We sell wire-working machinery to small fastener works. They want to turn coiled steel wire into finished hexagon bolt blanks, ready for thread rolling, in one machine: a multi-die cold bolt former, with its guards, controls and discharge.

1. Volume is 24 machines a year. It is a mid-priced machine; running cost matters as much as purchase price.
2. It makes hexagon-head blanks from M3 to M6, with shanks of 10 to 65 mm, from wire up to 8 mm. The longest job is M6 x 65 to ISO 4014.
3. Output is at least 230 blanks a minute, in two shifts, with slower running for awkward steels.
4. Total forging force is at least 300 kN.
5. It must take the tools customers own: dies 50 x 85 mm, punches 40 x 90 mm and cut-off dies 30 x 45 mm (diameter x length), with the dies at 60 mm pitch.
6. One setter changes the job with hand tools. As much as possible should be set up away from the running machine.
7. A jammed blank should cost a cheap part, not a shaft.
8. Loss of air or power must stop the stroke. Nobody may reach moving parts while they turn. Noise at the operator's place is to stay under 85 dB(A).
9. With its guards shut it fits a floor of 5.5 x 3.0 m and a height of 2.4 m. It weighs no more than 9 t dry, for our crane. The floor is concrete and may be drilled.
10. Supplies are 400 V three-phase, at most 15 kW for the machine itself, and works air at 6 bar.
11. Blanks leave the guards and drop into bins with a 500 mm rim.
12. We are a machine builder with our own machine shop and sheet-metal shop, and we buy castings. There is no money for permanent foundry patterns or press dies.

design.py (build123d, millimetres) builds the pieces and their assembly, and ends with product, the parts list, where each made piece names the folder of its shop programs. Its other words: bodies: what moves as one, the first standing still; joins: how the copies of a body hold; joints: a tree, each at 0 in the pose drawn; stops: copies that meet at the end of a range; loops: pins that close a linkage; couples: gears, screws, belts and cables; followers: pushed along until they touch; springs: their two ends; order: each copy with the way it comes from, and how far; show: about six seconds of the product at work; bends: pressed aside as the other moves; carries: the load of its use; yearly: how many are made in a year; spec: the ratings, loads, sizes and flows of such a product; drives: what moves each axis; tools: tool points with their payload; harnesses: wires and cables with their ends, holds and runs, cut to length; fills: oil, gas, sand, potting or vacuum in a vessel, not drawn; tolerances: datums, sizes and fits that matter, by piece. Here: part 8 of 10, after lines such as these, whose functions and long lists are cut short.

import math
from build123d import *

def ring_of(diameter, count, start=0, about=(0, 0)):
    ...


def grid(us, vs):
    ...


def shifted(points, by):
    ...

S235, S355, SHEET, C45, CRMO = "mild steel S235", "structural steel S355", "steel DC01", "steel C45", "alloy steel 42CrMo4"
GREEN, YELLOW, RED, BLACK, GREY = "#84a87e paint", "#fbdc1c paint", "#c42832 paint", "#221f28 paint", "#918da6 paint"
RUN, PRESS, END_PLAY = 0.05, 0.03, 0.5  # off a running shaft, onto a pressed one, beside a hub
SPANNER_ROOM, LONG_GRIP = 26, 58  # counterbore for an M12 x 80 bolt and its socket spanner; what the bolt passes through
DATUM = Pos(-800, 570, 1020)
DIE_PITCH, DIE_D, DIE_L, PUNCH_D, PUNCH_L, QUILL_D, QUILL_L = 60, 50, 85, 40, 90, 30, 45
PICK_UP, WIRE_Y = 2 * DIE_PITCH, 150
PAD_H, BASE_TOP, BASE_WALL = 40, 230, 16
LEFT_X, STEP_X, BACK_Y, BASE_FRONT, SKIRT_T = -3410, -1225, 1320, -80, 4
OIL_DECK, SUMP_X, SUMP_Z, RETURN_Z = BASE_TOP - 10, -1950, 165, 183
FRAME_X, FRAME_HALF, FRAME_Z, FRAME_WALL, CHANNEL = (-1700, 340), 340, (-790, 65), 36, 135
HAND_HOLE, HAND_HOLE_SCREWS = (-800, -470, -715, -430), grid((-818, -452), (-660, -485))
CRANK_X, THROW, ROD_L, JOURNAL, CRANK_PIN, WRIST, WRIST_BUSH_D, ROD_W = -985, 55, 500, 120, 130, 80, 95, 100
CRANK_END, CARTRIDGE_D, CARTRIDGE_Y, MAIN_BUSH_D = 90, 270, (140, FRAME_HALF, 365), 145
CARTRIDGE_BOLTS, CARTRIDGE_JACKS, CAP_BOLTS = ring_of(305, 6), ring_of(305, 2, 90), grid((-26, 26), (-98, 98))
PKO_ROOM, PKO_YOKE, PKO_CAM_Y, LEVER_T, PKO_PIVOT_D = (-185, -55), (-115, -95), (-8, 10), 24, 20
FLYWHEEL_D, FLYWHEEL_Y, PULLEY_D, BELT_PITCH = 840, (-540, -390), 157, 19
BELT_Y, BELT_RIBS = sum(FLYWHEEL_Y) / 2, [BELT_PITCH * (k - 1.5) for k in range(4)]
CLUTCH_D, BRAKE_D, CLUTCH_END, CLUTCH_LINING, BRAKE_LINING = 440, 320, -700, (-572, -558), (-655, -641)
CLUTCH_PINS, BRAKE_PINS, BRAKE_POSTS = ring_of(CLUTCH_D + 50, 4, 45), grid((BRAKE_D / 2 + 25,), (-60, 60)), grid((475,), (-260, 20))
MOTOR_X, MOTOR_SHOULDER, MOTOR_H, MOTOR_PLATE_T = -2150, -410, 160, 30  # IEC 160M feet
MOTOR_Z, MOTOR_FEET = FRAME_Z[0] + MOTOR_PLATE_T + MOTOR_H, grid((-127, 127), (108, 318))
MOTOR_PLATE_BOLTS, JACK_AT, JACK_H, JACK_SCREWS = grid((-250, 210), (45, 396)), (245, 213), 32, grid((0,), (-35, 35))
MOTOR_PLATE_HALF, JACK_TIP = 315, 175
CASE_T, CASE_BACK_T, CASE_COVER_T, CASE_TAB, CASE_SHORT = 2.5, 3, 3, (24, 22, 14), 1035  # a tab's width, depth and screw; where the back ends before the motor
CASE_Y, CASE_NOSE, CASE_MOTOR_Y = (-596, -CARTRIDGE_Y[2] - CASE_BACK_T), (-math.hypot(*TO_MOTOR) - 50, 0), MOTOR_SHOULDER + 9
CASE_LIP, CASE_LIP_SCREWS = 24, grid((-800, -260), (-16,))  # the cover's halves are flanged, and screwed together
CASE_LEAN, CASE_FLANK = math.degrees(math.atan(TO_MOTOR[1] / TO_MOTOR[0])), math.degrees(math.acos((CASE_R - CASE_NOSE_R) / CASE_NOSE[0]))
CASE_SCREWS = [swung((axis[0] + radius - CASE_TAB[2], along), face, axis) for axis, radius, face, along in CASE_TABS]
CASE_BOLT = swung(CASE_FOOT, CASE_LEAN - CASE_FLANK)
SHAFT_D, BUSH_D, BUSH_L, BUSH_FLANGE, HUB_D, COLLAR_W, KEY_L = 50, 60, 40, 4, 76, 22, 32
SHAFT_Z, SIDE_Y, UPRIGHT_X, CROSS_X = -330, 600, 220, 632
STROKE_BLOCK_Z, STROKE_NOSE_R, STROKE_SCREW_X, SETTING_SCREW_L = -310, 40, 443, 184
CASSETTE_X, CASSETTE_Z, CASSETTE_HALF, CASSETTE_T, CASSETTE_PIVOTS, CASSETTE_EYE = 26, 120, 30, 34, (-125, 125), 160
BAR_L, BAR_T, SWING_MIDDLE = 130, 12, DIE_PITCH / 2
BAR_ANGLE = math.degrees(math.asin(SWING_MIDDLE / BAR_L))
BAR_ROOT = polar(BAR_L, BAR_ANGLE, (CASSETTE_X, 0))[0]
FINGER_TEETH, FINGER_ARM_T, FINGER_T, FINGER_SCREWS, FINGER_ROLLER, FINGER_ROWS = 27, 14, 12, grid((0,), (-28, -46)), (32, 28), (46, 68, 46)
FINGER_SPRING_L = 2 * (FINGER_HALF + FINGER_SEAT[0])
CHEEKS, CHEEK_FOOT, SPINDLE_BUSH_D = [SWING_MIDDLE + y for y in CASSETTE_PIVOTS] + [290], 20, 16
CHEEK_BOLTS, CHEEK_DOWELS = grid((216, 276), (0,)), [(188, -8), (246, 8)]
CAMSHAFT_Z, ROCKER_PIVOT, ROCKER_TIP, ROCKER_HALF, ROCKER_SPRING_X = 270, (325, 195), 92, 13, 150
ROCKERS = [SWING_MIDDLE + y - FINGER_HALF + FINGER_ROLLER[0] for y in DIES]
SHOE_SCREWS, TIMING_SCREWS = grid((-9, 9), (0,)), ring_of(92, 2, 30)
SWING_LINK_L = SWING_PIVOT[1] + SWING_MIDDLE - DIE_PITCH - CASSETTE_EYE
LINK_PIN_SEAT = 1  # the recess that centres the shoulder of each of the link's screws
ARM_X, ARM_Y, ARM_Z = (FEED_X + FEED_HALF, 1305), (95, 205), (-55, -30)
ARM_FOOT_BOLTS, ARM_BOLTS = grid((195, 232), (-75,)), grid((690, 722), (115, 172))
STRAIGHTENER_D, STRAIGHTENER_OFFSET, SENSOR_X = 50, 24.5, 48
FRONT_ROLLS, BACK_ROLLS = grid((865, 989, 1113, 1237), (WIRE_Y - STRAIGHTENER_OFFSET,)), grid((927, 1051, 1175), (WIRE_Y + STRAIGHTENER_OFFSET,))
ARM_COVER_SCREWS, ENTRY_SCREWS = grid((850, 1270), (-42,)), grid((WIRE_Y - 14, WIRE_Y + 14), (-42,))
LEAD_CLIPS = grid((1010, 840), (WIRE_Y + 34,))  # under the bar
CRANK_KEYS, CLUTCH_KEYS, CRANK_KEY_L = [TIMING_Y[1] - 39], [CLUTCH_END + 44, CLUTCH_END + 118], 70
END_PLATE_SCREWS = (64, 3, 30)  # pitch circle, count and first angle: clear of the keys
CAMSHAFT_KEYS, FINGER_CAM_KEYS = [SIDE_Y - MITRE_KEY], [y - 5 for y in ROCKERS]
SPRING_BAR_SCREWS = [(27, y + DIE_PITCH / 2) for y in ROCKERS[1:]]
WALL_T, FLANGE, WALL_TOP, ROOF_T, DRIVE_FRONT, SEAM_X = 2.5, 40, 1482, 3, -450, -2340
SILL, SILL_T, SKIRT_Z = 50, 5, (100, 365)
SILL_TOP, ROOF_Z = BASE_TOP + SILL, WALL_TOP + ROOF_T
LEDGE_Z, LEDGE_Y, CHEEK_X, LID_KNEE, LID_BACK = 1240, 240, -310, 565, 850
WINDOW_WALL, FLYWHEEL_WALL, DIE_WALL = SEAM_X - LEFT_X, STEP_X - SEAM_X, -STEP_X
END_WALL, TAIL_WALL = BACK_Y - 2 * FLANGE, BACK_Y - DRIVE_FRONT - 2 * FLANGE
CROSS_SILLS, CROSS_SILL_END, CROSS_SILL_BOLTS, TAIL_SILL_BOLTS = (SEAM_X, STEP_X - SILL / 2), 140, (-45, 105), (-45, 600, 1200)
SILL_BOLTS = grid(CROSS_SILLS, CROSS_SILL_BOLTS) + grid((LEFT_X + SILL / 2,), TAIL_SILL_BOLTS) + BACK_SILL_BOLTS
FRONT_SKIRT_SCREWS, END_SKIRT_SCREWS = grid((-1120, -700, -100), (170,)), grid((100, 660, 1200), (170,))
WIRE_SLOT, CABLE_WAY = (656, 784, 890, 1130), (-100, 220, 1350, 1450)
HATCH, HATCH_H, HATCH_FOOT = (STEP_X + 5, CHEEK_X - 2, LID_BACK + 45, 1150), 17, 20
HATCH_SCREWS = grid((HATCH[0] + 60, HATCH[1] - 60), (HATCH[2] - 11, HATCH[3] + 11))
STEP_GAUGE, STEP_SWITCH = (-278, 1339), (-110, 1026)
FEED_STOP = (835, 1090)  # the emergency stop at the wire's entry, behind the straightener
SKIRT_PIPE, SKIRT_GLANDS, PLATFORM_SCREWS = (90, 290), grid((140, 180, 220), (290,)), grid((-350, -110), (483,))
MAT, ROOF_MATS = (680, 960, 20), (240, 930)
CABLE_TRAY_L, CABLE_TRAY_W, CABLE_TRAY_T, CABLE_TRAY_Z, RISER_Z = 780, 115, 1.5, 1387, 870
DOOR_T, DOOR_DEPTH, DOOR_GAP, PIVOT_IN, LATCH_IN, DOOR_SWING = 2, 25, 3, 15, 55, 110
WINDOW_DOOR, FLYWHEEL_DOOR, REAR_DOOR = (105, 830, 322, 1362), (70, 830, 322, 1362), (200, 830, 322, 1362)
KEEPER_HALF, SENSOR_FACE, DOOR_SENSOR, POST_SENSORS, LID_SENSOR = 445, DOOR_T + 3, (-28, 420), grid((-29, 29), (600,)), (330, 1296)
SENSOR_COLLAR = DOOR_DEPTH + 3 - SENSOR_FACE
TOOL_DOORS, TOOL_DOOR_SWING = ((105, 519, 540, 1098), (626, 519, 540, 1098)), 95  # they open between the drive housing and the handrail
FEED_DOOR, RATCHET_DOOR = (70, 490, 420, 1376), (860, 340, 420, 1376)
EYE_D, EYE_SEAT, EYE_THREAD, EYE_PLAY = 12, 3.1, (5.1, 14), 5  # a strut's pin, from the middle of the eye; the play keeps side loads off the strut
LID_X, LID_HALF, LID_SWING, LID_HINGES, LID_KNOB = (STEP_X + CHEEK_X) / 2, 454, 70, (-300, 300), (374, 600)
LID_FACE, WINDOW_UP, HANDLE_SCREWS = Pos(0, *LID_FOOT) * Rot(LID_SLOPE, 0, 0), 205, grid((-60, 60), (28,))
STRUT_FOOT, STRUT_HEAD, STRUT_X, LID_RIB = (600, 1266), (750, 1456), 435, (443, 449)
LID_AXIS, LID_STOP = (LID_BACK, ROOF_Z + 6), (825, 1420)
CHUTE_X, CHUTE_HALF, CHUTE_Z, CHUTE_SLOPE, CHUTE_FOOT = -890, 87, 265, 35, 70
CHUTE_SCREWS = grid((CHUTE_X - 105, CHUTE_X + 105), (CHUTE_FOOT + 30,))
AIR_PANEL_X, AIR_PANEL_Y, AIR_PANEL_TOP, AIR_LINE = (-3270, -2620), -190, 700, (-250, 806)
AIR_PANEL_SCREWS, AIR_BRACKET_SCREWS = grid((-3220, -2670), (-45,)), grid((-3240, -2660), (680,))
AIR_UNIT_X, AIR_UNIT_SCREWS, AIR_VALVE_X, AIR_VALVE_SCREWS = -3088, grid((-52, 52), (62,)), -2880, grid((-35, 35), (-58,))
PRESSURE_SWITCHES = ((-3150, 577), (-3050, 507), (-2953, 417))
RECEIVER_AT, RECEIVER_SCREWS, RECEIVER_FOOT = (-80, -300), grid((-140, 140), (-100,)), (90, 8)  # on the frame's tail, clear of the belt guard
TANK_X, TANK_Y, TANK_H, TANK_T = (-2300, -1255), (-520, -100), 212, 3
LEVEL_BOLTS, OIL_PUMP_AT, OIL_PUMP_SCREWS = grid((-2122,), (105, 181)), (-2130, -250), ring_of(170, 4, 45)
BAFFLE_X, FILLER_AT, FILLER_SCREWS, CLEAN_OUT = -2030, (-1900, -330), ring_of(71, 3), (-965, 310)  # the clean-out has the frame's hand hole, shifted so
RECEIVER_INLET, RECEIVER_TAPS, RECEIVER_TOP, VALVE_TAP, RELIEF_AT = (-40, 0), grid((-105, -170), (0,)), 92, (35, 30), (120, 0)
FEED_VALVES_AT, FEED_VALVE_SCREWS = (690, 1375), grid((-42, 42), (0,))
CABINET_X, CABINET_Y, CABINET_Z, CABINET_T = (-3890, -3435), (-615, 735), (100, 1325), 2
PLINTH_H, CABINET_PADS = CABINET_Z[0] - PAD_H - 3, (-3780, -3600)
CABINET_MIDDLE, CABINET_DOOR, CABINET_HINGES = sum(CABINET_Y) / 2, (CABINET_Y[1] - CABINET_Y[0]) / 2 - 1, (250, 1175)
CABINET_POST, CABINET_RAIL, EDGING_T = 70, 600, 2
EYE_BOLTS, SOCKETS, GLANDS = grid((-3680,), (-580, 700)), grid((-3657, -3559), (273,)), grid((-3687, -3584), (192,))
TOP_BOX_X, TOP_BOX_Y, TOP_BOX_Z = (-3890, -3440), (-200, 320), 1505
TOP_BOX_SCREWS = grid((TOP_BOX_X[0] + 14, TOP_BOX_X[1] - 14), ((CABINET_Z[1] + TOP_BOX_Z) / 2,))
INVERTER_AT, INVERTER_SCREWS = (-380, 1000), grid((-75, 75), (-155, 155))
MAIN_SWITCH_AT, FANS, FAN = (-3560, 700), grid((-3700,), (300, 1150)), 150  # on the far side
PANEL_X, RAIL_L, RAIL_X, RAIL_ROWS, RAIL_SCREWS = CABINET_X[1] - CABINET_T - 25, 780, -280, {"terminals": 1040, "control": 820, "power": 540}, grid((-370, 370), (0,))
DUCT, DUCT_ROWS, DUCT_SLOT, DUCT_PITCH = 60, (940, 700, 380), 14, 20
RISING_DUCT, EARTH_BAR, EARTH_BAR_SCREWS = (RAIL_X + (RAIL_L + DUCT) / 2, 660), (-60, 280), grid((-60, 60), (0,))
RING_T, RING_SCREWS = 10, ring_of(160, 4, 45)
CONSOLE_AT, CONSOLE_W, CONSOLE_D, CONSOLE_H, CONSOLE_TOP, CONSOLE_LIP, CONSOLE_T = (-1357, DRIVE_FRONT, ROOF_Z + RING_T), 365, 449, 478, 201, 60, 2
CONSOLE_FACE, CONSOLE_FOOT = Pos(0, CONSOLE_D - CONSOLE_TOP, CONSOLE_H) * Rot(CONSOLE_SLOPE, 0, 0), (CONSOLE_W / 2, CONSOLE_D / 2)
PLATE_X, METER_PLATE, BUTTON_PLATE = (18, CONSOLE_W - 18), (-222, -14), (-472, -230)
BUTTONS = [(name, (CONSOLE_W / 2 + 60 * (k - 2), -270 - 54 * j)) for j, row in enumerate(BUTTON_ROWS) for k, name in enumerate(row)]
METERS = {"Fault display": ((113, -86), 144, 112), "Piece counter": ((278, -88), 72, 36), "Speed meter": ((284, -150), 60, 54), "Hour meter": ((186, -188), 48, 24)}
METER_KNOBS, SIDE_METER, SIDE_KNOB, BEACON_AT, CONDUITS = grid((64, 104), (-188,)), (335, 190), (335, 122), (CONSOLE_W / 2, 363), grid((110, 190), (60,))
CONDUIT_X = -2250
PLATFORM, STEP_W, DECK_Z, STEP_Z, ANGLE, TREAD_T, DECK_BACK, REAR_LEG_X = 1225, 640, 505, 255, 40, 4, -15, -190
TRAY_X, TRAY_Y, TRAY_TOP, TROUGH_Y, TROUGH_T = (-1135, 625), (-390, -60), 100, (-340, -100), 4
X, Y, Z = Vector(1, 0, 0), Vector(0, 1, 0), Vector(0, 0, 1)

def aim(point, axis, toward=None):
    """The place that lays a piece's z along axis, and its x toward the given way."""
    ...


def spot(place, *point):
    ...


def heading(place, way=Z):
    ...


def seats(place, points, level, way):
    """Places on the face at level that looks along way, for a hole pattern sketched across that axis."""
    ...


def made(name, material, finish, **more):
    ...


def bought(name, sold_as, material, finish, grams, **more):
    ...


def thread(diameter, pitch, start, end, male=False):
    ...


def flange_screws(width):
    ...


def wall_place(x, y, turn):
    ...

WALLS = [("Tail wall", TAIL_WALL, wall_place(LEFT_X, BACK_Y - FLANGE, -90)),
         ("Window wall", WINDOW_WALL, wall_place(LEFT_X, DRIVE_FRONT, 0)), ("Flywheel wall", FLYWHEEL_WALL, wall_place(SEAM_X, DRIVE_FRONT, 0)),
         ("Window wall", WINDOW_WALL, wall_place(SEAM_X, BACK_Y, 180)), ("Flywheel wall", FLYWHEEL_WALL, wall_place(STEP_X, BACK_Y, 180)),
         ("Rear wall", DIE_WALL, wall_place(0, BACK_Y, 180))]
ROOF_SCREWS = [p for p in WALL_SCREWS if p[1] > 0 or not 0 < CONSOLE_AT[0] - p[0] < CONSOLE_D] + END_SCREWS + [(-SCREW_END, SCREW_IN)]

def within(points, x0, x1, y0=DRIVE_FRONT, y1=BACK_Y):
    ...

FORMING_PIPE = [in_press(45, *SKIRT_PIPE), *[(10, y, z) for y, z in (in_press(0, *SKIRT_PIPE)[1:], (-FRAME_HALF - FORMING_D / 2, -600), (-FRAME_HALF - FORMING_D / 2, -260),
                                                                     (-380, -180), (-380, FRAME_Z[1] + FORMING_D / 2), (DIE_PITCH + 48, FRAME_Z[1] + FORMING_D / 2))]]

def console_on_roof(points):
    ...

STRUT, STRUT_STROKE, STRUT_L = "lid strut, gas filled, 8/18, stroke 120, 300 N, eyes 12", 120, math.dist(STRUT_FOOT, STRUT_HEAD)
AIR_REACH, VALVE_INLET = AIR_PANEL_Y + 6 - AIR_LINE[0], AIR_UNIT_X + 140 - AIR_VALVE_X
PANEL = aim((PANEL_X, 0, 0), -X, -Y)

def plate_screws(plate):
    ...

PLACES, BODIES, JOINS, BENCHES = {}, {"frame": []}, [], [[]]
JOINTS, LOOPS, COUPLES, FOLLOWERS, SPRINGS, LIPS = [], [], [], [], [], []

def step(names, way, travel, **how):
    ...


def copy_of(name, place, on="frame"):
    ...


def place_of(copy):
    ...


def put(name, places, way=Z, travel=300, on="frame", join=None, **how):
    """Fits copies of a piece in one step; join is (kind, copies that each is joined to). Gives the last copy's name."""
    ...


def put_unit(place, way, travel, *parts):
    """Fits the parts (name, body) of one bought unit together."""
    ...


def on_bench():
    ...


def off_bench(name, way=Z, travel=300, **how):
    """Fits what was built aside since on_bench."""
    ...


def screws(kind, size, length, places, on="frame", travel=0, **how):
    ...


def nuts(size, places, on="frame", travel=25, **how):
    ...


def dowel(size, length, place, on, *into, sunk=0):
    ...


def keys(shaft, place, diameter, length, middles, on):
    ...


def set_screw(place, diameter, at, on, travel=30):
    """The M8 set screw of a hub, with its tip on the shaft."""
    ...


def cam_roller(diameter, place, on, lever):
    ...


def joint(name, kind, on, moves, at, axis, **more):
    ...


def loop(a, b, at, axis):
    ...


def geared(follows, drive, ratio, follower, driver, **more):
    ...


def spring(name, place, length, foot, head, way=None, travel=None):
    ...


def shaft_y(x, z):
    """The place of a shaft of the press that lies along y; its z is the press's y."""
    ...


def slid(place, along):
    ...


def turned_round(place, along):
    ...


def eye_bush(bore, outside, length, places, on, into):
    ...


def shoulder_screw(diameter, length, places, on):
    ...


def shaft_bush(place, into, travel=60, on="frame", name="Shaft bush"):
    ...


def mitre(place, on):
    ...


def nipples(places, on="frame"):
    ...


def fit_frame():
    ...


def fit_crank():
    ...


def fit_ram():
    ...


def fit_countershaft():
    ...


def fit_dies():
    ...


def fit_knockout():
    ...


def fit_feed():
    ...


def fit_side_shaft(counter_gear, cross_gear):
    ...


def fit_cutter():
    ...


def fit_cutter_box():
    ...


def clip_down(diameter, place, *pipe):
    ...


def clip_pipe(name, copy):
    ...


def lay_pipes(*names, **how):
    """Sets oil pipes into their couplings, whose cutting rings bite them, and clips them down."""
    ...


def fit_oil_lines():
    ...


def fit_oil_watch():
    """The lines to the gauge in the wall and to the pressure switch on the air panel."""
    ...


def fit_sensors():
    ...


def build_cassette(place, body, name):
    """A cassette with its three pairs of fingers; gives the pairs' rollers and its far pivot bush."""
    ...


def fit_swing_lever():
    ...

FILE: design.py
def fit_cassette():
    cassette = DATUM * Pos(CASSETTE_X, DIE_PITCH, CASSETTE_Z)
    on_bench()
    finger_rollers, far_bush = build_cassette(cassette, "cassette", "fingers")
    off_bench("cassette", path=[[-60, 0, 0], [0, 0, 400]])
    for n, (bars, y) in enumerate(zip(("near bars", "far bars"), CASSETTE_PIVOTS), 1):
        root = DATUM * Pos(BAR_ROOT, CHEEKS[n - 1], CASSETTE_Z) * Rot(0, 0, -BAR_ANGLE)
        eye_bush(16, 22, 30, slid(root, -15), "frame", f"Transfer cheek-{len(CHEEKS) + 1 - n}")
        pair = [slid(root, side * ((CASSETTE_T + BAR_T) / 2 + 0.1)) * Rot(180 * (y < 0), 0, 0) for side in (-1, 1)]
        for bar in pair:
            put("Support bar", bar, on=bars, path=[[0, math.copysign(85, y), 0], [0, 0, 300]])
        pin = put("Support pin", [root, cassette * Pos(0, y, 0)], Z, 250, bars)
        screws("Set screw", 8, 10, seats(pair[0], grid((0, -BAR_L), (0,)), (16 - RUN) / 2 + 10, Y), bars, 60)
        joint(bars, "hinge", "frame", bars, root.position, Z)
    lay_pipes("Cutter bar pipe")
    eyes = [cassette * Pos(0, CASSETTE_EYE + y, CASSETTE_T / 2) for y in (0, SWING_LINK_L)]
    on_bench()
    link = put("Swing link", eyes[0], on="cassette")
    link_bush = eye_bush(20, 26, LEVER_T, eyes, "cassette", link)
    off_bench("swing link")
    shoulder_screw(20, 25, slid(eyes[0], -LINK_PIN_SEAT), "cassette")
    link_pin = shoulder_screw(20, 25, slid(eyes[1], -LINK_PIN_SEAT), "transfer")
    joint("cassette", "hinge", "near bars", "cassette", spot(cassette, 0, CASSETTE_PIVOTS[0], 0), Z)
    # Lever and support bars are the cranks of one parallelogram
    geared("near bars", "transfer", 1, link_bush, link_pin)
    geared("cassette", "transfer", -1, link_bush, link_pin)
    geared("far bars", "cassette", -1, pin, far_bush)
    return finger_rollers


def fit_transfer(upright_gear):
    shaft, pivot, body = shaft_y(UPRIGHT_X, CAMSHAFT_Z), shaft_y(*ROCKER_PIVOT), "finger camshaft"
    rockers, spring_bar = [f"finger rocker {n}" for n in (1, 2, 3)], DATUM * Pos(ROCKER_SPRING_X, 0, FRAME_Z[1])
    put("Rocker spring bar", spring_bar)
    screws("Cap screw", 12, 40, seats(spring_bar, SPRING_BAR_SCREWS, 20, Z))
    for on, y in zip(rockers, ROCKERS):
        spring("Finger spring", DATUM * Pos(ROCKER_SPRING_X, y, ROCKER_PIVOT[1] - ROCKER_HALF + 4 - FINGER_SPRING_L), FINGER_SPRING_L, "frame", on, Z, 250)

    def cheek(y, way, travel):
        on_bench()
        copy = put("Transfer cheek", DATUM * Pos(0, y, 0))
        shaft_bush(shaft * aim((0, 0, y + way * BUSH_L / 2), Z * way), copy)
        nipples(seats(DATUM, [(UPRIGHT_X, y)], CAMSHAFT_Z + 45, Z))
        off_bench(copy.lower(), -Y, travel)

    dowel(12, 40, [p for y in CHEEKS for p in seats(DATUM, shifted(CHEEK_DOWELS, (0, y)), FRAME_Z[1] - 22, Z)], "frame", "Frame-1")
    # The head is built round its camshaft
    on_bench()
    camshaft, rollers = put("Finger camshaft", shaft, on=body), []
    cheek(CHEEKS[2], 1, 480)
    cheek(CHEEKS[1], -1, 340)
    keys(camshaft, shaft, SHAFT_D, KEY_L, FINGER_CAM_KEYS, body)
    for n, (on, y, row) in enumerate(zip(rockers, ROCKERS, FINGER_ROWS), 1):
        on_bench()
        put("Finger cam hub", slid(shaft, y), on=body)
        put("Finger cam", slid(shaft, y), -Y, 30, body)
        screws("Cap screw", 6, 25, seats(shaft, TIMING_SCREWS, y - 25, -Z), body)
        off_bench(f"finger cam {n}", -Y, 300)
        set_screw(shaft, SHAFT_D, y + 6, body)
        on_bench()
        rocker, shoe = put("Finger rocker", Pos(spot(pivot, 0, 0, y)), on=on), DATUM * Pos(ROCKER_TIP, y, ROCKER_PIVOT[1] - ROCKER_HALF)
        eye_bush(20, 26, LEVER_T, slid(pivot, y - LEVER_T / 2), on, rocker)
        rollers.append(cam_roller(16, turned_round(shaft_y(UPRIGHT_X, ROCKER_PIVOT[1]), y - LEVER_T / 2), on, rocker))
        put("Rocker shoe", shoe * Rot(0, 0, 180 * (row == max(FINGER_ROWS))), -Z, 30, on)
        screws("Cap screw", 6, 25, seats(shoe, SHOE_SCREWS, ROCKER_HALF + 1, Z), on)
        off_bench(on, path=[[0, 0, -30], [0, -300, 0]])
    cheek(CHEEKS[0], -1, 150)
    put("Rocker shaft", slid(pivot, SWING_MIDDLE), -Y, 320)
    for y in CHEEKS[:2]:
        set_screw(pivot * Rot(0, 0, 180), 20, y, "frame")
    keys(camshaft, shaft, SHAFT_D, KEY_L, CAMSHAFT_KEYS, body)
    gear = mitre(slid(shaft, SIDE_Y), body)
    off_bench("transfer head", Z, 400)
    screws("Cap screw", 12, 40, [p for y in CHEEKS for p in seats(DATUM, shifted(CHEEK_BOLTS, (0, y)), FRAME_Z[1] + CHEEK_FOOT, Z)], path=[[0, 0, 42], [0, -35, 0], [150, 0, 0], [0, 0, 400]])
    joint(body, "hinge", "frame", body, shaft.position, Y)
    geared(body, "upright shaft", -1, gear, upright_gear)
    lay_pipes("Head mitre pipe", "Finger cam pipe")
    finger_rollers = fit_cassette()
    for n, (on, y, roller, finger_roller) in enumerate(zip(rockers, ROCKERS, rollers, finger_rollers), 1):
        joint(on, "hinge", "frame", on, spot(pivot, 0, 0, y), -Y, range=[-0.1, 1.2])
        FOLLOWERS.append({"joint": on, "between": [roller, f"Finger cam-{n}"], "toward": -1})
        FOLLOWERS.append({"joint": f"fingers {n}", "between": [finger_roller, f"Rocker shoe-{n}"], "toward": -1})


def fit_drive():
    crank, wheel = shaft_y(CRANK_X, 0), slid(shaft_y(CRANK_X, 0), BELT_Y)
    motor, rotor = DATUM * Pos(MOTOR_X, MOTOR_SHOULDER, FRAME_Z[0]), DATUM * aim((MOTOR_X, BELT_Y, MOTOR_Z), Y, Z)
    put("Motor plate", motor)
    screws("Cap screw", 16, 50, seats(motor, MOTOR_PLATE_BOLTS, MOTOR_PLATE_T, Z))
    jack = motor * Pos(*JACK_AT)
    on_bench()
    put("Jack block", jack)
    put("Setting screw", jack * aim((JACK_TIP + SETTING_SCREW_L - JACK_AT[0], 0, JACK_H / 2), X), X, 90)
    off_bench("belt jack", Z, 100)
    screws("Cap screw", 12, 40, seats(jack, JACK_SCREWS, JACK_H - 10, Z))
    put_unit(slid(motor, MOTOR_PLATE_T + MOTOR_H), Z, 1200, ("Main motor", "frame"), ("Main motor shaft", "main motor"))
    for side in (MOTOR_FEET[:2], MOTOR_FEET[2:]):
        screws("Cap screw", 12, 40, seats(motor, side, MOTOR_PLATE_T + 20, Z), path=[[0, 0, 42], [side[0][0] / 2, 0, 0], [0, 0, 500]])
    on_bench()
    case = crank * Rot(0, 0, CASE_LEAN)
    weld("Flywheel guard rim", case, -Y, 30, put("Flywheel guard back", crank))
    off_bench("flywheel guard", -Y, 400)
    screws("Cap screw", 16, 50, seats(crank, CARTRIDGE_BOLTS[::2], CASE_Y[1], -Z))
    screws("Bolt", 8, 16, seats(crank, [CASE_BOLT], -FRAME_HALF - CASE_BACK_T, -Z))
    on_bench()
    put("Flywheel", wheel, on="flywheel")
    for start, way in ((FLYWHEEL_Y[1] - 24, Y), (FLYWHEEL_Y[0], -Y)):
        inner, outer = put_unit(slid(crank, start), way, 40, ("Flywheel bearing inner", "crank"), ("Flywheel bearing outer", "flywheel"))
        JOINS.extend([[inner, "Crankshaft-1", "press"], [outer, "Flywheel-1", "press"]])
        if way == Y:
            put("Flywheel spacer", slid(crank, FLYWHEEL_Y[0] + 24), -Y, 150, "crank")
    put("Clutch pin", seats(crank, CLUTCH_PINS, FLYWHEEL_Y[0], -Z), -Y, 40, "flywheel")
    off_bench("flywheel", -Y, 350)
    for turn in (0, 180):
        keys("Crankshaft-1", crank * Rot(0, 0, turn), CRANK_END, CRANK_KEY_L, CLUTCH_KEYS, "crank")
    axis = DATUM * Pos(CRANK_X, 0, 0)
    put_unit(crank, -Y, 200, ("Clutch hub", "crank"), ("Brake lining", "frame"))
    put("Motor pulley", rotor, -Y, 300, "main motor")
    set_screw(rotor, 42 + RUN, BELT_RIBS[2], "main motor", 62)
    put("Main belt", wheel, in_place="wound")
    cover = slid(case, CASE_Y[0])
    put("Flywheel guard cover", cover, -Y, 200)
    put("Flywheel guard top cover", cover, -Y, 200)
    screws("Button screw", 6, 12, seats(cover, CASE_LIP_SCREWS, -CASE_COVER_T, -Y))
    screws("Button screw", 6, 12, seats(case, CASE_SCREWS + [(u, -v) for u, v in CASE_SCREWS], CASE_Y[0] - CASE_COVER_T, -Z))
    put("Brake post", seats(axis, BRAKE_POSTS, -FRAME_HALF, -Y), -Y, 400)
    put("Brake arm", axis * Pos(0, BRAKE_LINING[1] + 1, 0), Z, 700)
    screws("Cap screw", 16, 50, seats(axis, BRAKE_POSTS, BRAKE_LINING[1] + 1, -Y))
    shoulder_screw(20, 25, seats(axis, BRAKE_PINS, BRAKE_LINING[1] + 1, -Y), "frame")
    put("Crank end plate", slid(crank, CLUTCH_END), -Y, 30, "crank")
    screws("Cap screw", 10, 30, seats(crank, ring_of(*END_PLATE_SCREWS), CLUTCH_END - 12, -Z), "crank")
    put_unit(crank * aim((0, 0, CLUTCH_END + 1), -Z, -X), -Y, 60, ("Air union rotor", "crank"), ("Air union body", "frame"))
    joint("flywheel", "hinge", "frame", "flywheel", wheel.position, Y)
    joint("main motor", "hinge", "frame", "main motor", spot(rotor, 0, 0, 200), Y)
    geared("flywheel", "crank", 1, "Clutch pin-1", "Clutch hub-1")
    COUPLES.append({"follows": "main motor", "drive": "flywheel", "between": ["Motor pulley-1", "Flywheel-1"], "belt": "Main belt-1"})


def fit_straightener_bar():
    put("Straightener foot", DATUM, X, 200)
    screws("Bolt", 12, 80, seats(DATUM, ARM_FOOT_BOLTS, ARM_X[0] + LONG_GRIP, X), travel=95)
    put("Straightener bar", DATUM, X, 200)
    screws("Cap screw", 12, 40, seats(DATUM, ARM_BOLTS, ARM_Z[1], Z))


def fit_straightener():
    for n, at in enumerate(sorted(FRONT_ROLLS + BACK_ROLLS), 1):
        put_unit(DATUM * Pos(*at), Z, 100, ("Straightening stud", "frame"), ("Straightening roll", f"straightening roll {n}"))
        joint(f"straightening roll {n}", "hinge", "frame", f"straightening roll {n}", spot(DATUM, *at), Z)
    nuts(10, seats(DATUM, FRONT_ROLLS + BACK_ROLLS, ARM_Z[0], -Z))
    screws("Cap screw", 10, 30, [DATUM * aim((x, y - 35, -42), -Y) for x, y in FRONT_ROLLS])
    entry = DATUM * Pos(ARM_X[1], 0, 0)
    put("Entry guide", entry, X, 50)
    screws("Cap screw", 8, 25, seats(entry, ENTRY_SCREWS, 14, X))
    put("Proximity sensor", entry * Pos(SENSOR_X, WIRE_Y, -6), -Z, 60)
    put("Sensor nut", entry * Pos(SENSOR_X, WIRE_Y, -20), -Z, 70)
    for x, y in LEAD_CLIPS:
        clip_down(10, DATUM * aim((x, y, ARM_Z[0]), -Z, Y))
    put("Straightener cover", DATUM, Z, 600)
    screws("Button screw", 6, 12, seats(DATUM, ARM_COVER_SCREWS, ARM_Y[1] + 2, Y))


def fit_press():
    fit_frame()
    fit_crank()
    fit_ram()
    counter_gear = fit_countershaft()
    fit_dies()
    fit_cutter()
    fit_knockout()
    upright_gear = fit_side_shaft(counter_gear, fit_feed())
    fit_cutter_box()
    fit_swing_lever()
    fit_oil_tank()
    fit_oil_lines()
    fit_transfer(upright_gear)
    fit_sensors()
    fit_drive()
    fit_straightener_bar()


HERE, CABLE_TRAYS, DOOR_SENSORS, AIR_TAPS, EARTH_BOLTS = Pos(), {}, {}, {}, {}


def weld(name, places, way, travel, *onto, on="frame"):
    return put(name, places, way, travel, on, ("weld", *onto))


def angle(leg, length, corner, first, second, way, *onto):
    """Welds in an angle bar whose heel starts at corner, and whose legs point along first and second."""
    name, along = f"Angle {leg}x{length}", first.cross(second)
    made(name, S235, GREEN)
    forward = sum(along) > 0
    return weld(name, aim(corner, along if forward else -along, first if forward else second), way, 60, *onto)


def panel_fit(name, places, sheet, size=22, travel=55):
    """Puts a part through its panel hole, and its ring nut behind."""
    nut = f"Ring nut M{size}"
    bought(nut, f"ring nut M{size} x 1.5 for a panel part", "polyamide", "black plastic", 3, threads=[thread(size, 1.5, -6, 0)])
    copy = put(name, places, heading(places[0]), travel)
    put(nut, [slid(p, -sheet) for p in places], -heading(places[0]), travel)
    return copy


def cable_tray(name, place, wall_copy):
    CABLE_TRAYS[name] = weld("Cable tray", place, heading(place, Y), 40, wall_copy)  # spot welds


def interlock(guard, place, near=DOOR_DEPTH - SENSOR_FACE, far=SENSOR_COLLAR):
    """A guard's sensor, whose face is at the place, through a sheet that lies from near to far behind it; a second nut makes up for a collar that lies further back."""
    way = heading(place)
    if far < SENSOR_COLLAR:
        on_bench()
    DOOR_SENSORS[guard] = put("Door sensor", place, -way, 40)
    if far < SENSOR_COLLAR:
        put("Sensor nut", slid(place, -far - 4), way, 20)
        off_bench(f"{guard} sensor", -way, 40)
    put("Sensor nut", slid(place, -near), way, near + 2)


def fit_latch(door, width, body):
    """The latch of a leaf on the bench."""
    place, turning = door * aim((width - LATCH_IN, 0, 0), -Y), f"{body} latch"
    out = heading(place)
    put_unit(place, out, 40, ("Latch plate", body), ("Latch handle", turning))
    nuts(16, [turned_round(place, -DOOR_T)], body, 35)
    return place


def finish_door(body, latch, at, axis, swing):
    """The latch's tongue, and the joints of leaf and latch."""
    put("Latch tongue", latch, -heading(latch), 20, f"{body} latch")
    joint(body, "hinge", "frame", body, at, axis, range=[0, swing], after={f"{body} latch": 90}, holds_by="hand")
    joint(f"{body} latch", "hinge", body, f"{body} latch", latch.position, heading(latch), range=[0, 90], holds_by=[BODIES[f"{body} latch"][0], f"Latch plate-{len(PLACES['Latch plate'])}"])


def fit_door(name, body, wall_copy, wall_at, door, on_right=False, keeper=True, swing=DOOR_SWING):
    left, width, bottom, top = door
    half, place = (top - bottom) / 2, wall_at * Pos(left + width * on_right, 0, (bottom + top) / 2) * Rot(0, 180 * on_right, 0)
    inward, pivots = heading(place, Y), [place * aim((PIVOT_IN, DOOR_DEPTH / 2, -side * half), Z * side) for side in (1, -1)]
    if keeper:
        weld("Door keeper", place * Pos(width, 0, 0), inward, 40, wall_copy)
        interlock(body, place * aim((width + DOOR_SENSOR[0], SENSOR_FACE, DOOR_SENSOR[1] * (-1 if on_right else 1)), -Y))
    on_bench()
    copy = put(name, place, on=body)
    weld("Pivot socket", [slid(p, DOOR_T) for p in pivots], inward, 40, copy, on=body)
    if name == "Window door":
        put("Door pane", place * aim((width / 2, DOOR_T / 2, 0), Y), inward, 40, body)
        put("Door glazing strip", place * aim((width / 2, DOOR_T / 2, 0), Y), on=body, in_place="wound")
    if name == "Service door":
        put("Sound mat", place * aim((35 + MAT[0] / 2, DOOR_T, 0), Y), inward, 40, body, ("glue", copy))
    latch = fit_latch(place, width, body)
    off_bench(body, -inward, 60)
    for pivot in pivots:
        put("Pivot pin", pivot, join=("weld", wall_copy), path=[list(heading(pivot) * -17), list(inward * 50)])
    finish_door(body, latch, pivots[0].position, -heading(place), swing)
    return copy


def seal_doorway(name, wall_copy, *leaves):
    """Once the pivots are welded, the strip is threaded under them and stuck down."""
    seal = put(name, place_of(leaves[0]), join=("glue", wall_copy), in_place="threaded")
    LIPS.extend([seal, copy] for copy in leaves)


def fit_sills():
    tail = put("Tail sill", HERE)
    cross = [put("Cross sill", Pos(x - SEAM_X, 0, 0), -Y, 300) for x in CROSS_SILLS]
    weld("Back sill", HERE, Y, 100, tail)
    weld("Floor guard", HERE, -Y, 400, weld("Front sill", HERE, -Y, 100, tail, *cross), tail, cross[0])
    by_flywheel, elsewhere = (seats(HERE, bolts, BASE_TOP + SILL_T, Z) for bolts in (SILL_BOLTS[:2], SILL_BOLTS[2:]))
    screws("Cap screw", 10, 30, by_flywheel, path=[[0, 0, 80], [0, -500, 0]])
    screws("Cap screw", 10, 30, elsewhere, travel=80)
    foot = put("Chute foot", Pos(CHUTE_X, 0, 0))
    screws("Cap screw", 10, 30, seats(HERE, CHUTE_SCREWS, BASE_TOP + 4, Z), path=[[0, 0, 32], [0, -700, 0]])
    on_bench()
    pipe = put("Forming oil pipe", DATUM)
    weld("Dowel 12x40", slid(DATUM * aim(FORMING_PIPE[-1], Y), -30), Y, 32, pipe)  # plugs its end
    off_bench("forming oil pipe", -Y, 760)
    clip_pipe("Forming oil pipe", pipe)
    put("Front skirt", Pos(STEP_X, 0, 0), -Y, 100)
    screws("Cap screw", 10, 30, seats(HERE, FRONT_SKIRT_SCREWS, 0, -Y))
    on_bench()
    put("End skirt", HERE)
    panel_fit("Cable gland", seats(HERE, SKIRT_GLANDS, 0, X), SKIRT_T)
    off_bench("end skirt", X, 100)
    screws("Cap screw", 10, 30, seats(HERE, END_SKIRT_SCREWS, 0, X))
    chute = Pos(CHUTE_X, 0, CHUTE_Z) * Rot(CHUTE_SLOPE, 0, 0)
    put("Chute", chute, join=("weld", foot), path=[list(heading(chute, Y) * -880)])


def fit_air_panel():
    face, (y, z), (sole, foot) = AIR_PANEL_Y, AIR_LINE, RECEIVER_FOOT
    receiver = DATUM * Pos(FRAME_X[0] - sole, *RECEIVER_AT) * Rot(0, 0, 90)
    put("Air receiver", receiver, Z, 900)
    screws("Cap screw", 10, 30, seats(receiver, RECEIVER_SCREWS, foot - sole, Y))
    for name, tap in zip(("receiver", "feed"), seats(receiver, RECEIVER_TAPS, RECEIVER_TOP, Z)):
        AIR_TAPS[name] = put("Pipe coupling 6", tap, Z, 20)
    on_bench()
    put("Air panel", HERE)
    put("Air bracket", HERE, Y, 30)
    screws("Bolt", 8, 16, seats(HERE, AIR_BRACKET_SCREWS, face, -Y))
    on_bench()
    put("Air service unit", Pos(AIR_UNIT_X, y, z))
    put("Clutch valve", Pos(AIR_VALVE_X, y, z), X, 20)
    off_bench("air set", -Y, 60)
    for x, pattern in ((AIR_UNIT_X, AIR_UNIT_SCREWS), (AIR_VALVE_X, AIR_VALVE_SCREWS)):
        screws("Bolt", 8, 16, seats(Pos(x, y, z), pattern, AIR_REACH - 6, -Y))
    put("Air inlet pipe", Pos(AIR_UNIT_X - 140, y, z), -X, 30)
    switches = [Pos(x, face, at) for x, at in PRESSURE_SWITCHES]
    put("Pressure switch", switches, -Y, 30)
    screws("Button screw", 6, 12, [p for switch in switches for p in seats(switch, grid((-20, 20), (0,)), 6, Y)])
    taps = [*seats(Pos(AIR_VALVE_X, y, z), [VALVE_TAP], -45, -Z), *[switch * aim((60, -30, 0), X) for switch in switches[:2]]]
    for name, tap in zip(("valve", "air switch", "clutch switch"), taps):
        AIR_TAPS[name] = put("Pipe coupling 6", tap, heading(tap), 20)
    off_bench("air panel", path=[[0, 0, 10], [0, -50, 0], [0, 0, 900]])
    EARTH_BOLTS["base"] = screws("Cap screw", 10, 30, seats(HERE, AIR_PANEL_SCREWS[::-1], BASE_TOP + 6, Z), path=[[0, 0, 32], [0, -30, 0], [0, 0, 900]])


def fit_oil_tank():
    on_bench()
    tank = put("Oil tank", HERE)
    ends = [weld("Oil tank end", Pos(x, 0, 0), way, 30, tank) for x, way in ((TANK_X[0], -X), (TANK_X[1] - TANK_T, X))]
    weld("Tank ear", Pos(TANK_X[0], TANK_Y[0], 0), -X, 30, ends[0])
    put("Oil level gauge", Pos(LEVEL_BOLTS[0][0], TANK_Y[0], 0), -Y, 30)
    nuts(10, seats(HERE, LEVEL_BOLTS, TANK_Y[0] + TANK_T, Y))
    weld("Conveyor tray end", Pos(BAFFLE_X, TANK_Y[1] - TANK_T - TRAY_Y[1], TANK_T), Z, TANK_H, tank)  # the same plate is a weir, behind which the returning oil settles
    weld("Oil tank top", HERE, Z, 30, tank, *ends)
    cover, filler = Pos(*CLEAN_OUT, TANK_H + 5), Pos(*FILLER_AT, TANK_H + 5)
    put("Hand hole cover", cover * Rot(-90, 0, 0), Z, 30)
    screws("Bolt", 8, 16, seats(cover, HAND_HOLE_SCREWS, 4, Z))
    put("Oil filler", filler, Z, 90)
    screws("Button screw", 4, 8, seats(filler, FILLER_SCREWS, 2, Z))
    pump = Pos(*OIL_PUMP_AT, TANK_H + 5)
    put("Oil pump", pump, Z, 200)
    screws("Bolt", 8, 16, seats(pump, OIL_PUMP_SCREWS, 10, Z))
    put("Return grommet", aim((SUMP_X, TANK_Y[1], RETURN_Z), -Y), Y, 20, join=("snap", tank))
    off_bench("oil tank", -Y, 500)


def screw_down(place, width, level):
    screws("Bolt", 8, 16, seats(place, flange_screws(width)[::2], level + WALL_T, Z), path=[[0, 0, 16.5], list(heading(place, Y) * 30), [0, 0, 1300]])

def fit_walls():
    doors = [None, ("Window door", "window door", WINDOW_DOOR), ("Service door", "flywheel door", FLYWHEEL_DOOR), ("Service door", "motor door", WINDOW_DOOR),
             ("Service door", "gear door", FLYWHEEL_DOOR), ("Service door", "cutter door", REAR_DOOR)]
    walls = []
    for (name, width, place), door in zip(WALLS, doors):
        on_bench()
        walls.append(put(name, place))
        if door:
            cable_tray(door[1], place * Pos(width / 2 + PIVOT_IN, WALL_T, CABLE_TRAY_Z), walls[-1])
            seal_doorway("Door seal", walls[-1], fit_door(*door[:2], walls[-1], place, door[2]))
        else:
            cable_tray("tail", place * Pos(570, WALL_T, CABLE_TRAY_Z), walls[-1])
            cable_tray("tail riser", aim((LEFT_X + WALL_T, CABLE_WAY[0] + 10, RISER_Z), Y, Z), walls[-1])
            put("Sound mat", place * aim((570, WALL_T, 840), Y), X, 40, join=("glue", walls[-1]))
        off_bench(walls[-1].lower(), -heading(place, Y), 100)
        screw_down(place, width, SILL_TOP)
    JOINS.extend([walls[a], walls[b], "weld"] for a, b in ((1, 2), (3, 4), (4, 5)))
    on_bench()
    cable_tray("step riser", aim((STEP_X - WALL_T, -215, RISER_Z), Y, -Z), weld("Step wall", HERE, Z, 300, walls[2]))
    panel_fit("Oil pressure gauge", seats(HERE, [STEP_GAUGE], STEP_X, X), WALL_T)
    panel_fit("Inching switch", seats(HERE, [STEP_SWITCH], STEP_X, X), WALL_T)
    off_bench("step wall", Z, 1300)
    front, end = Pos(STEP_X, 0, 0), wall_place(0, FLANGE, 90)
    on_bench()
    copy = weld("Die wall", front, Z, 300, "Step wall-1")
    weld("Cheek wall", HERE, Y, 60, copy)
    post, valves = front * Pos(TOOL_DOORS[1][0] - 1, 0, 0), aim((CHEEK_X + WALL_T, *FEED_VALVES_AT), X)
    weld("Door post", post, Y, 40, copy)
    for guard, seat in zip(("left tool door", "right tool door"), seats(post, POST_SENSORS, SENSOR_FACE, -Y)):
        interlock(guard, seat)
    interlock("lid", aim((CHEEK_X - 5, *LID_SENSOR), -X), 5, 5 + WALL_T)
    put("Feed valves", valves, X, 30)
    screws("Button screw", 4, 8, seats(valves, FEED_VALVE_SCREWS, 4, Z))
    leaves = [fit_door("Tool door", f"{side} tool door", copy, front, door, side == "right", False, TOOL_DOOR_SWING) for side, door in zip(("left", "right"), TOOL_DOORS)]
    seal_doorway("Tool door seal", copy, *leaves)
    off_bench("die wall", Z, 1200)
    screws("Bolt", 8, 16, seats(front, flange_screws(DIE_WALL)[::2], SKIRT_Z[1] + WALL_T, Z), path=[[0, 0, 16.5], [0, 30, 0], [1300, 0, 0]])
    on_bench()
    copy = put("End wall", end)
    weld("Wire slot plate", HERE, -X, 50, copy)
    panel_fit("Emergency stop", seats(HERE, [FEED_STOP], 0, X), WALL_T)
    cable_tray("end", end * Pos(END_WALL / 2, WALL_T, CABLE_TRAY_Z), copy)
    cable_tray("end riser", aim((-WALL_T, 65, RISER_Z), Y, -Z), copy)
    seal_doorway("Feed door seal", copy, fit_door("Feed door", "feed door", copy, end, FEED_DOOR))
    seal_doorway("Ratchet door seal", copy, fit_door("Ratchet door", "ratchet door", copy, end, RATCHET_DOOR, True))
    off_bench("end wall", X, 600)
    screw_down(end, END_WALL, SKIRT_Z[1])
    fit_oil_watch()
    angle(50, TAIL_WALL, (SEAM_X - 25, DRIVE_FRONT + FLANGE, WALL_TOP), X, -Z, Z, *walls[1:5])


def fit_console():
    console = Pos(*CONSOLE_AT) * Rot(0, 0, 90)
    face, back = console * CONSOLE_FACE, seats(console, CONDUITS, CONSOLE_D, Y)
    on_bench()
    hood = put("Console hood", console)
    floor = weld("Console floor", console, -Z, 30, hood)
    weld("Mounting ring", console * Pos(*CONSOLE_FOOT), -Z, 30, floor)
    put("Ammeter", seats(console, [SIDE_METER], 0, -X), -Y, 60, join=("snap", floor))
    panel_fit("Speed knob", seats(console, [SIDE_KNOB], 0, -X), CONSOLE_T)
    panel_fit("Conduit gland", back, CONSOLE_T, 32)
    panel_fit("Beacon base", seats(console, [BEACON_AT], CONSOLE_H, Z), CONSOLE_T)
    put("Beacon dome", seats(console, [BEACON_AT], CONSOLE_H, Z))
    weld("Console side", console * Pos(CONSOLE_W - CONSOLE_T, 0, 0), Y, 30, hood, floor)
    for name, plate in (("Meter plate", METER_PLATE), ("Button plate", BUTTON_PLATE)):
        on_bench()
        copy = put(name, face)
        if plate == METER_PLATE:
            for meter, (at, _, _) in METERS.items():
                put(meter, face * Pos(*at, 2), heading(face), 80, join=("snap", copy))
            panel_fit("Selector", seats(face, METER_KNOBS, 2, Z), 2)
        else:
            for kind in dict(BUTTONS):
                panel_fit(kind, seats(face, [at for button, at in BUTTONS if button == kind], 2, Z), 2)
        off_bench(name.lower(), heading(face), 100)
        screws("Button screw", 4, 8, seats(face, plate_screws(plate), 2, Z))
    off_bench("console", Z, 100)
    screws("Bolt", 8, 16, seats(HERE, console_on_roof(RING_SCREWS), WALL_TOP, -Z))
    roof = [Pos(CONDUIT_X, DRIVE_FRONT + u, ROOF_Z) for u, _ in CONDUITS]
    panel_fit("Conduit gland", roof, ROOF_T, 32)


def fit_roof():
    for name, x0, x1 in (("Motor roof", LEFT_X, SEAM_X), ("Crank roof", SEAM_X, STEP_X), ("Feed roof", STEP_X, 0)):
        on_bench()
        roof = put(name, HERE)
        if name != "Feed roof":
            put("Sound mat", [aim(((x0 + x1) / 2, y, WALL_TOP), -Z, Y) for y in ROOF_MATS], -Z, 30, join=("glue", roof))
        if name == "Crank roof":
            fit_console()
        off_bench(name.lower())
        screws("Button screw", 6, 12, seats(HERE, within(ROOF_SCREWS, x0, x1), ROOF_Z, Z))


def butt_hinges(places, fixed, moving, body):
    for place in places:
        pin, eye = put_unit(place, -heading(place, Y), 30, ("Hinge pin leaf", "frame"), ("Hinge eye leaf", body))
        JOINS.extend([[pin, fixed, "weld"], [eye, moving, "weld"]])


def fit_lid():
    middle = Pos(LID_X, 0, 0)
    face, along = middle * LID_FACE, Vector(0, *STRUT_HEAD) - Vector(0, *STRUT_FOOT)
    sides = [(name, side, wall_copy, *(middle * aim((side * STRUT_X, *p), X * -side) for p in (STRUT_FOOT, STRUT_HEAD)))
             for name, side, wall_copy in (("left", -1, "Step wall-1"), ("right", 1, "Cheek wall-1"))]
    for _, side, wall_copy, foot, _ in sides:
        weld("Strut pin", foot, heading(foot), 20, wall_copy)
        weld("Dowel 12x40", seats(middle, [LID_STOP], side * (CHEEK_X - LID_X + WALL_T), X * -side), heading(foot), 20, wall_copy)
    seal = put("Lid seal", middle, Z, 30, join=("glue", "Die wall-1"))
    on_bench()
    lid = put("Lid", middle, on="lid")
    LIPS.append([seal, lid])
    for _, side, _, _, head in sides:
        rib = weld("Lid rib", middle * Pos(min(side * x for x in LID_RIB), 0, 0), -Z, 60, lid, on="lid")
        weld("Strut pin", slid(head, EYE_PLAY), heading(head), 20, rib, on="lid")
    put("Lid pane", face * Pos(0, WINDOW_UP, -WALL_T / 2), heading(face), 30, "lid")
    put("Lid glazing strip", face * Pos(0, WINDOW_UP, -WALL_T / 2), on="lid", in_place="wound")
    put("Lid handle", face * Pos(0, HANDLE_SCREWS[0][1], 0), heading(face), 30, "lid")
    screws("Bolt", 8, 16, seats(face, HANDLE_SCREWS, -WALL_T, -Z), "lid")
    put("Lid knob", middle * Pos(*LID_KNOB, ROOF_Z), Z, 30, "lid")
    nuts(10, seats(middle, [LID_KNOB], ROOF_Z - WALL_T, -Z), "lid")
    off_bench("lid", path=[[0, -70, 0], [0, 0, 300]])
    butt_hinges([middle * aim((x, LID_BACK, ROOF_Z), X, -Y) for x in LID_HINGES], "Feed roof-1", lid, "lid")
    joint("lid", "hinge", "frame", "lid", (LID_X + LID_HINGES[0], *LID_AXIS), -X, range=[0, LID_SWING], holds_by=["Strut tube-1", "Strut rod-1"])
    for name, _, _, foot, head in sides:
        outer, inner = f"{name} strut", f"{name} strut rod"
        place, through_hatch = aim(foot.position, along.normalized()), [list(heading(foot) * 85), [0, 345, 0], [0, 0, 400]]
        step([copy_of("Strut tube", place, outer), copy_of("Strut rod", place, inner)], Z, 0, path=through_hatch)
        nuts(10, [slid(foot, EYE_SEAT)], path=through_hatch)
        nuts(10, [slid(head, EYE_SEAT + EYE_PLAY)], "lid", path=through_hatch)
        joint(outer, "hinge", "frame", outer, foot.position, X)
        joint(inner, "slide", outer, inner, foot.position, along.normalized(), range=[0, STRUT_STROKE])
        loop(inner, "lid", head.position, X)
    put("Roof hatch", Pos(HATCH[0], 0, ROOF_Z + HATCH_H) * Rot(-90, 0, 0))
    screws("Button screw", 6, 12, seats(HERE, HATCH_SCREWS, ROOF_Z + DOOR_T, Z))


# The devices of each rail; the middle of each faces a slot of the ducts
ON_RAILS = {"terminals": {"Terminal strip": (-500, -180)}, "control": {"Safety relay": (-580,), "Controller": (-400,), "Power supply": (-240,)},
            "power": {"Fuse holder": (-600, -500, -400), "Motor starter": (-300, -200, -100)}}


def fit_switchgear(plate):
    for row, devices in ON_RAILS.items():
        place = PANEL * Pos(RAIL_X, RAIL_ROWS[row], 0)
        bar = put("DIN rail", place, -X, 500)
        screws("Button screw", 4, 8, seats(place, RAIL_SCREWS, 1, Z))
        for name, middles in devices.items():
            for x in middles:
                put(name, PANEL * Pos(x, RAIL_ROWS[row], 0), -X, 500, join=("snap", bar))
    for place in [*[Pos(RAIL_X, z, 0) for z in DUCT_ROWS], Pos(*RISING_DUCT) * Rot(0, 0, 90)]:
        put("Wiring duct", PANEL * place, -X, 500, join=("glue", plate))
    put("Earth bar", PANEL * Pos(*EARTH_BAR), -X, 70)
    screws("Cap screw", 4, 25, seats(PANEL * Pos(*EARTH_BAR), EARTH_BAR_SCREWS, 10, Z))
    inverter = Pos(PANEL_X, *INVERTER_AT)
    put("Inverter", inverter, -X, 500)
    screws("Button screw", 6, 12, seats(inverter, INVERTER_SCREWS, -4, -X))


def fit_cabinet():
    (front, back), (near, far), (low, top) = CABINET_X, CABINET_Y, CABINET_Z
    pads = [put("Base pad", wall_place(x, CABINET_MIDDLE, 90)) for x in CABINET_PADS]
    on_bench()
    sole = put("Cabinet floor", Pos(0, 0, PAD_H), join=("rests", *pads))
    halves = [weld("Cabinet plinth", Pos((front + back) / 2, CABINET_MIDDLE, low) * Rot(0, 0, turn), Z, 30, sole) for turn in (0, 180)]
    floor = weld("Cabinet floor", Pos(0, 0, low), Z, 30, *halves)
    shell = weld("Cabinet shell", HERE, Z, 30, floor)
    plate = weld("Mounting plate", HERE, -X, 500, shell)
    roof = weld("Cabinet deck", Pos(0, 0, top - 3), Z, 30, shell)
    for y in (near + ANGLE, CABINET_MIDDLE + CABINET_POST / 2):
        angle(ANGLE, CABINET_RAIL, (front, y, low + 3), X, Z, -X, floor)
        angle(ANGLE, CABINET_RAIL, (front, y, top - 3), X, -Z, -X, roof)
    put("Eye bolt", [p * Rot(0, 0, 45) for p in seats(HERE, EYE_BOLTS, top, Z)], Z, 30)
    nuts(12, seats(HERE, EYE_BOLTS, top - 3, -Z))
    box = weld("Cable box", HERE, Z, 30, roof)
    for over in (0, 180):
        weld("Cable duct", Pos((LEFT_X + TOP_BOX_X[1]) / 2, sum(CABLE_WAY[:2]) / 2, sum(CABLE_WAY[2:]) / 2) * Rot(over, 0, 0), X, 30, box)
    for y, way in ((TOP_BOX_Y[0] - CABINET_T, -Y), (TOP_BOX_Y[1], Y)):
        put("Cable box cover", Pos(0, y, 0), way, 30)
        screws("Button screw", 4, 8, seats(HERE, TOP_BOX_SCREWS, y + CABINET_T * (way == Y), way))
    panel_fit("Service socket", seats(HERE, SOCKETS, near, -Y), CABINET_T, 32)
    panel_fit("Conduit gland", seats(HERE, GLANDS, near, -Y), CABINET_T, 32)
    panel_fit("Main switch", seats(HERE, [MAIN_SWITCH_AT], far, Y), CABINET_T, 32)
    put("Filter fan", seats(HERE, FANS, far, Y), Y, 70, join=("snap", shell))
    fit_switchgear(plate)
    weld("Cabinet post", Pos(front, CABINET_MIDDLE, 0), -X, 30, floor, roof)
    for body, y, over in (("far cabinet door", far, 0), ("near cabinet door", near, 180)):
        door = Pos(front - DOOR_DEPTH, y, (low + top) / 2) * Rot(0, 0, -90) * Rot(0, over, 0)
        on_bench()
        copy = put("Cabinet door", door, on=body)
        latch = fit_latch(door, CABINET_DOOR, body)
        hinges = [door * Pos(0, DOOR_DEPTH, z - (low + top) / 2) * Rot(0, 0, -90) for z in CABINET_HINGES]
        finish_door(body, latch, spot(hinges[0], 0, -6, 0), -heading(door), 200)
        off_bench(body, path=[list(heading(door, X) * (-CABINET_POST / 2)), [-60, 0, 0]])
        butt_hinges(hinges, shell, copy, body)
        put("Cabinet door seal", door, on=body, join=("glue", copy), in_place="wound")  # run off its roll round the open leaf, once the hinges are welded
    off_bench("cabinet", -X, 300)
    put("Cable way edging", HERE, in_place="wound")
